**Flat busbar for a modular distribution board**

**Who needs it, and why**
- Electricians fitting out our low-voltage boards need one supply to feed several outgoing circuits.
- They need a loose, flat busbar, one for each pole.

**Must fit**
- Two insulating supports at 250 mm centres, each 15 mm wide. Their slots take a standard 20 x 5 mm flat section with the 20 mm side upright, and are closed by screwed caps. Each slot is 20.5 x 5.3 mm, with 0.8 mm corner radii.
- End stops 330 mm apart, centred on the supports.
- Clamp terminals that hook over the bar and grip the two wide faces on pads 16 mm high. The electrician chooses where they go between the supports.

**Duty**
- 315 A continuous, set by the upstream fuse, at 230/400 V AC.
- Indoors, dry, in still air at 35 °C. The supports and covers keep people away from live parts.
- The bar may reach 105 °C at most.
- Server-room customers allow a rise of only 30 K. We want to sell them the same bar at full load.
- Cables may pull on the bar with 100 N, in any direction, anywhere between the supports.
- It is handled without gloves, so no edge may cut.

**Business**
- 20,000 a year.
- Factory cost of €4 or less each, metal included.

**Who makes it**
- Our own switchgear parts shop, with one operator for this line.
- There is no budget for special tooling, and any coating must be bought outside.

# The design

**What the board leaves open**

The slots and terminals fix the outline at 20 x 5 mm. I still have to choose the metal and its temper, the surface, the corners, the length and the way it is made. Four cases decide these:

- **Heat:** 315 A without a break, in still air at 35 °C.
- **Sideways pull:** 100 N on a wide face, midway between the supports. This bends the bar about its weak axis.
- **Lengthwise pull:** 100 N can drag the bar through its slots until it meets an end stop. It must still sit in both supports.
- **Contact:** a terminal may land anywhere between the supports, so that whole length must be fit to clamp on.

**Carrying 315 A in a fixed section**

With 1 mm corner radii the section is 100 - 0.86 = 99.1 mm². Copper at 17.24 microohm millimetres then gives 17.24 / 99.1 = 0.174 microohm per millimetre, or 52 microohm over a 300 mm bar at 20 °C.

Near 75 °C the resistance is about 0.212 microohm per millimetre. At 315 A the loss is 315² x 0.212 x 10⁻⁶ = 0.021 W/mm. I rate the bar at 320 A, where it loses 0.0217 x 300 = 6.5 W. I estimate a rise of 40 to 45 K there, so the bar runs at up to 80 °C.

Aluminium is cheaper and lighter, but its resistivity is about 28.3 microohm millimetres, so it loses 1.6 times as much. If the rise follows the loss to the power 0.8, it comes to 59 to 67 K and the bar reaches 94 to 102 °C. Covers and warm terminals could use up what is left below 105 °C. Its oxide also makes clamped joints harder to keep sound.

**Choices weighed**

| Choice | For | Against | Result |
|---|---|---|---|
| Copper | Up to 80 °C at 320 A | Dearer metal | Chosen |
| Aluminium | Cheap, light | Up to 102 °C before covers are counted | Rejected |
| Bare surface | Can be clamped anywhere, no bought coating | Tarnishes; misses 30 K at full load | Chosen |
| Painted surface | Sheds more heat | Insulates the faces that terminals need | Rejected |
| Tinned surface | Contact faces keep better | Outside work on every bar, for a dry room | Rejected |
| Plain bar | Terminals go anywhere | Needs clamp terminals, which the board has | Chosen |
| Holes for bolted taps | Simple terminals | Fixes the positions; a 9 mm hole leaves 99 - 9 x 5 = 54 mm² | Rejected |

**The 30 K request**

Paint is the serious alternative here. At a 30 K rise the bare bar sheds about 15 W per metre, and paint would add 5 to 6 W by radiation. Together that covers the 20 W or so that 315 A produces at that temperature.

But the terminals have no fixed places, so there is no area I could leave unpainted for them. The electrician would have to scrape each contact area, and every bar would go out for coating, against the €4 aim. A larger section would also run cooler, but it does not fit the slots.

I keep the bar bare and give these customers a lower current: 274 A, the DIN 43671 figure for this bare section, or 250 A while the copper is still bright and radiates least.

That is not the full load they were to get, and a 315 A fuse would not hold them to it. So the buyer must choose: new supports and terminals for a 30 x 5 mm bar, which carries 379 x 250 / 274 = 346 A even when bright but takes half as much copper again, or a 250 A fuse in server-room boards? Both currents are for open air, and 250 A leaves nothing to spare, so whichever is chosen must first hold 30 K in a covered board.

**Stiff enough for the cables**

About the weak axis the second moment of area is about 204 mm⁴, so the section modulus is 204 / 2.5 = 81.6 mm³. A 100 N pull at the middle of a 250 mm span gives 100 x 250 / 4 = 6,250 N mm, and a stress of 6,250 / 81.6 = 77 MPa.

Annealed copper takes a permanent bend at around 60 MPa, so it would stay bent. Half-hard drawn copper (Cu-ETP, R250) holds to about 200 MPa. The bar springs aside by about 1.3 mm and returns. With the 20 mm side upright it is sixteen times stiffer against a vertical pull.

**Length between the end stops**

The supports' outer faces are 265 mm apart and the stops 330 mm apart. A 270 mm bar covers both supports when centred. Dragged against one stop, though, its other end lies 270 mm from that stop, while the far support only begins at 282.5 mm. The bar would drop out.

At 300 mm, the free end passes the far support's outer face, at 297.5 mm, by 2.5 mm. A cutting tolerance of ±0.5 mm still leaves 2 mm. A 325 mm bar would also work, but would use 8% more copper for no gain, so the cost aim settles it at 300 mm.

Centred, the bar has 15 mm free at each end. Warming by 45 K lengthens it by 300 x 17 x 10⁻⁶ x 45 = 0.23 mm, so it can slide freely as it heats and cools.

**Corners that suit slot, clamp and hand**

The four long edges have a 1 mm radius. A sharp corner pushed into the slot's 0.8 mm radius would ride up on it; a 1 mm corner clears it. Each wide face keeps 20 - 2 = 18 mm of flat, 1 mm more than the 16 mm pad above and below. The rounded edges are also safe to grip.

**Cutting 20,000 a year without tooling**

| Piece | Material | Process | What it asks of the shape |
|---|---|---|---|
| Busbar | Copper, Cu-ETP half hard, bare | Drawn flat bar, sawn square against a length stop; cut ends brushed by hand | One section from end to end, a stock size, square ends |

Drawn bar to EN 13601 comes from the mill with its size, temper, rounded edges and smooth contact faces already made. The shop cuts it to length and cleans up the ends. The mill's tolerances of ±0.15 mm on height and ±0.07 mm on thickness give at most 20.15 x 5.07 mm, which leaves at least 0.35 mm and 0.23 mm in the slot.

Cutting strips from plate would waste copper and leave edges that still need rounding. A shearing tool would be faster than a saw, but there is no budget for one. Nor is it needed: in a year of about 1,600 working hours, the one operator has 1,600 x 60 / 20,000 = 4.8 minutes a bar, enough for a saw cut and two brushed ends.

The saw leaves a burr at each end, which could cut a hand or catch in a slot. The operator brushes it off, so the ends need no machined chamfer. Tumbling would save that work but nick the contact faces.

**Bought parts and fitting on site**

The drawn bar is bought from the mill, and nothing is assembled at the factory. Paper between the packed bars protects their faces. On site, the electrician:

1. isolates the board and proves it dead;
2. cleans the contact areas to bright metal;
3. lays the bar in the supports, centred between the stops, and screws down their caps;
4. hooks on the terminals and tightens them to their torque;
5. checks the joints and fits the covers.

**Check against the brief**

| Target | Verdict |
|---|---|
| Fits the slots | Met: 20.15 x 5.07 mm at most, in 20.5 x 5.3 mm |
| Fits between the stops and stays in both supports | Met: 300 mm in 330 mm; 2 mm to spare at the worst position |
| 16 mm terminal pads, anywhere between the supports | Met: 18 mm flat along the whole bar |
| 315 A, 105 °C at most | To be tested in a covered board; estimated at up to 80 °C in free air |
| 30 K rise at full load | Missed: 40 to 45 K at 320 A; 30 K allows only 274 A, or 250 A while bright, so no sales to server rooms until the buyer has chosen and that choice has held 30 K in a covered board |
| 100 N cable pull | Met: 77 MPa sideways and under 80 MPa at a slant, against about 200 MPa |
| No cutting edges | Long edges met, with 1 mm radius; ends depend on hand brushing, to be checked on each batch |
| €4 or less | Not costed; served by stock section, bare surface, short length and no special tool. Before release, the mill's price for 267 g of drawn bar, plus saw waste, cutting and brushing time and packing, must be added up |

Three weak spots remain:

- Bare copper tarnishes, so contact areas must be cleaned before clamping.
- The bar is live and uninsulated at 400 V between phases, and relies wholly on the supports and covers.
- In a short circuit, bars standing face to face push each other about the weak axis. Over a 250 mm span this bar yields at about 8 x 200 x 81.6 / 250 = 520 N of spread load. The board's engineers must check that against their fault current. If the force is too high, the poles must stand further apart or the fuse must let through less current, at the cost of a wider board or a dearer fuse.

**Not settled: cost, short-circuit force, heat under the covers and the 30 K load**

The model that follows is still the 20 x 5 mm bar alone, with none of these changes. The costing, the short-circuit check and the 315 A heat test hold up its release for every board; the 30 K choice and its own test hold up only sales to server rooms.

design.py (build123d, millimetres) builds the pieces and their assembly, and ends with product, the parts list, where each made piece names the folder of its shop programs. Its other words: bodies: what moves as one, the first standing still; order: each copy with the way it comes from, and how far; stands: false if it is held, hung or bolted down; mounted: what a wall, door or bench holds; part_of: the larger machine; yearly: how many are made in a year; spec: the ratings, loads, sizes and flows of such a product; tools: tool points with their payload.

FILE: design.py
"""Flat copper busbar for a distribution board, bare, 320 A."""
from build123d import *


# Drawn flat bar to EN 13601: the section that the board's supports and clamp terminals fit.
HEIGHT = 20
THICKNESS = 5
EDGE_RADIUS = 1  # on the four long edges
LENGTH = 300

MATERIAL = "copper"
# In open air a 30 K rise allows 274 A (DIN 43671), or 250 A while the copper is bright.
# Server-room boards wait for the buyer's choice and a 30 K test under covers.
RATED_AMPS = 320
BOARD_VOLTS = 400  # between phases; the board's supports and covers insulate the bar
GRAMS_PER_MM = 0.89
WATTS_PER_MM = 0.0217  # loss at the rated current, with the bar near 75 C in air at 35 C


def make_busbar():
    """The bar lies along x, about its own centre, with its wide faces upright."""
    with BuildPart() as busbar:
        with BuildSketch(Plane.YZ):
            RectangleRounded(THICKNESS, HEIGHT, EDGE_RADIUS)
        extrude(amount=LENGTH / 2, both=True)
    return busbar.part


if __name__ == "__main__":
    assembly = Compound(children=[
        Location((0, 0, HEIGHT / 2)) * make_busbar(),  # Busbar-1
    ])

product = {
    "name": "Copper busbar 20 x 5",
    "yearly": 20000,
    "pieces": {"Busbar": {"folder": "busbar", "material": MATERIAL, "finish": "copper"}},
    "bodies": {"bar": ["Busbar-1"]},
    "order": [{"put": ["Busbar-1"]}],
    "part_of": "low-voltage distribution board",
    "stands": False,
    "mounted": ["Busbar-1"],  # held only at the board's supports, in which it slides as it warms
    "spec": {
        "size": [LENGTH, THICKNESS, HEIGHT],
        "grams": round(GRAMS_PER_MM * LENGTH),
        "mates": [["Busbar-1", f"EN 13601 flat bar {HEIGHT} x {THICKNESS}"]],
        # With the board dead, and its terminals and support caps unscrewed.
        "swap": {"pull": [0, -1, 0], "grip": "Busbar-1", "tools": True},
        "amps": {"Busbar-1": RATED_AMPS},
        "live": {"Busbar-1": BOARD_VOLTS},
        "watts": round(WATTS_PER_MM * LENGTH, 1),
    },
}
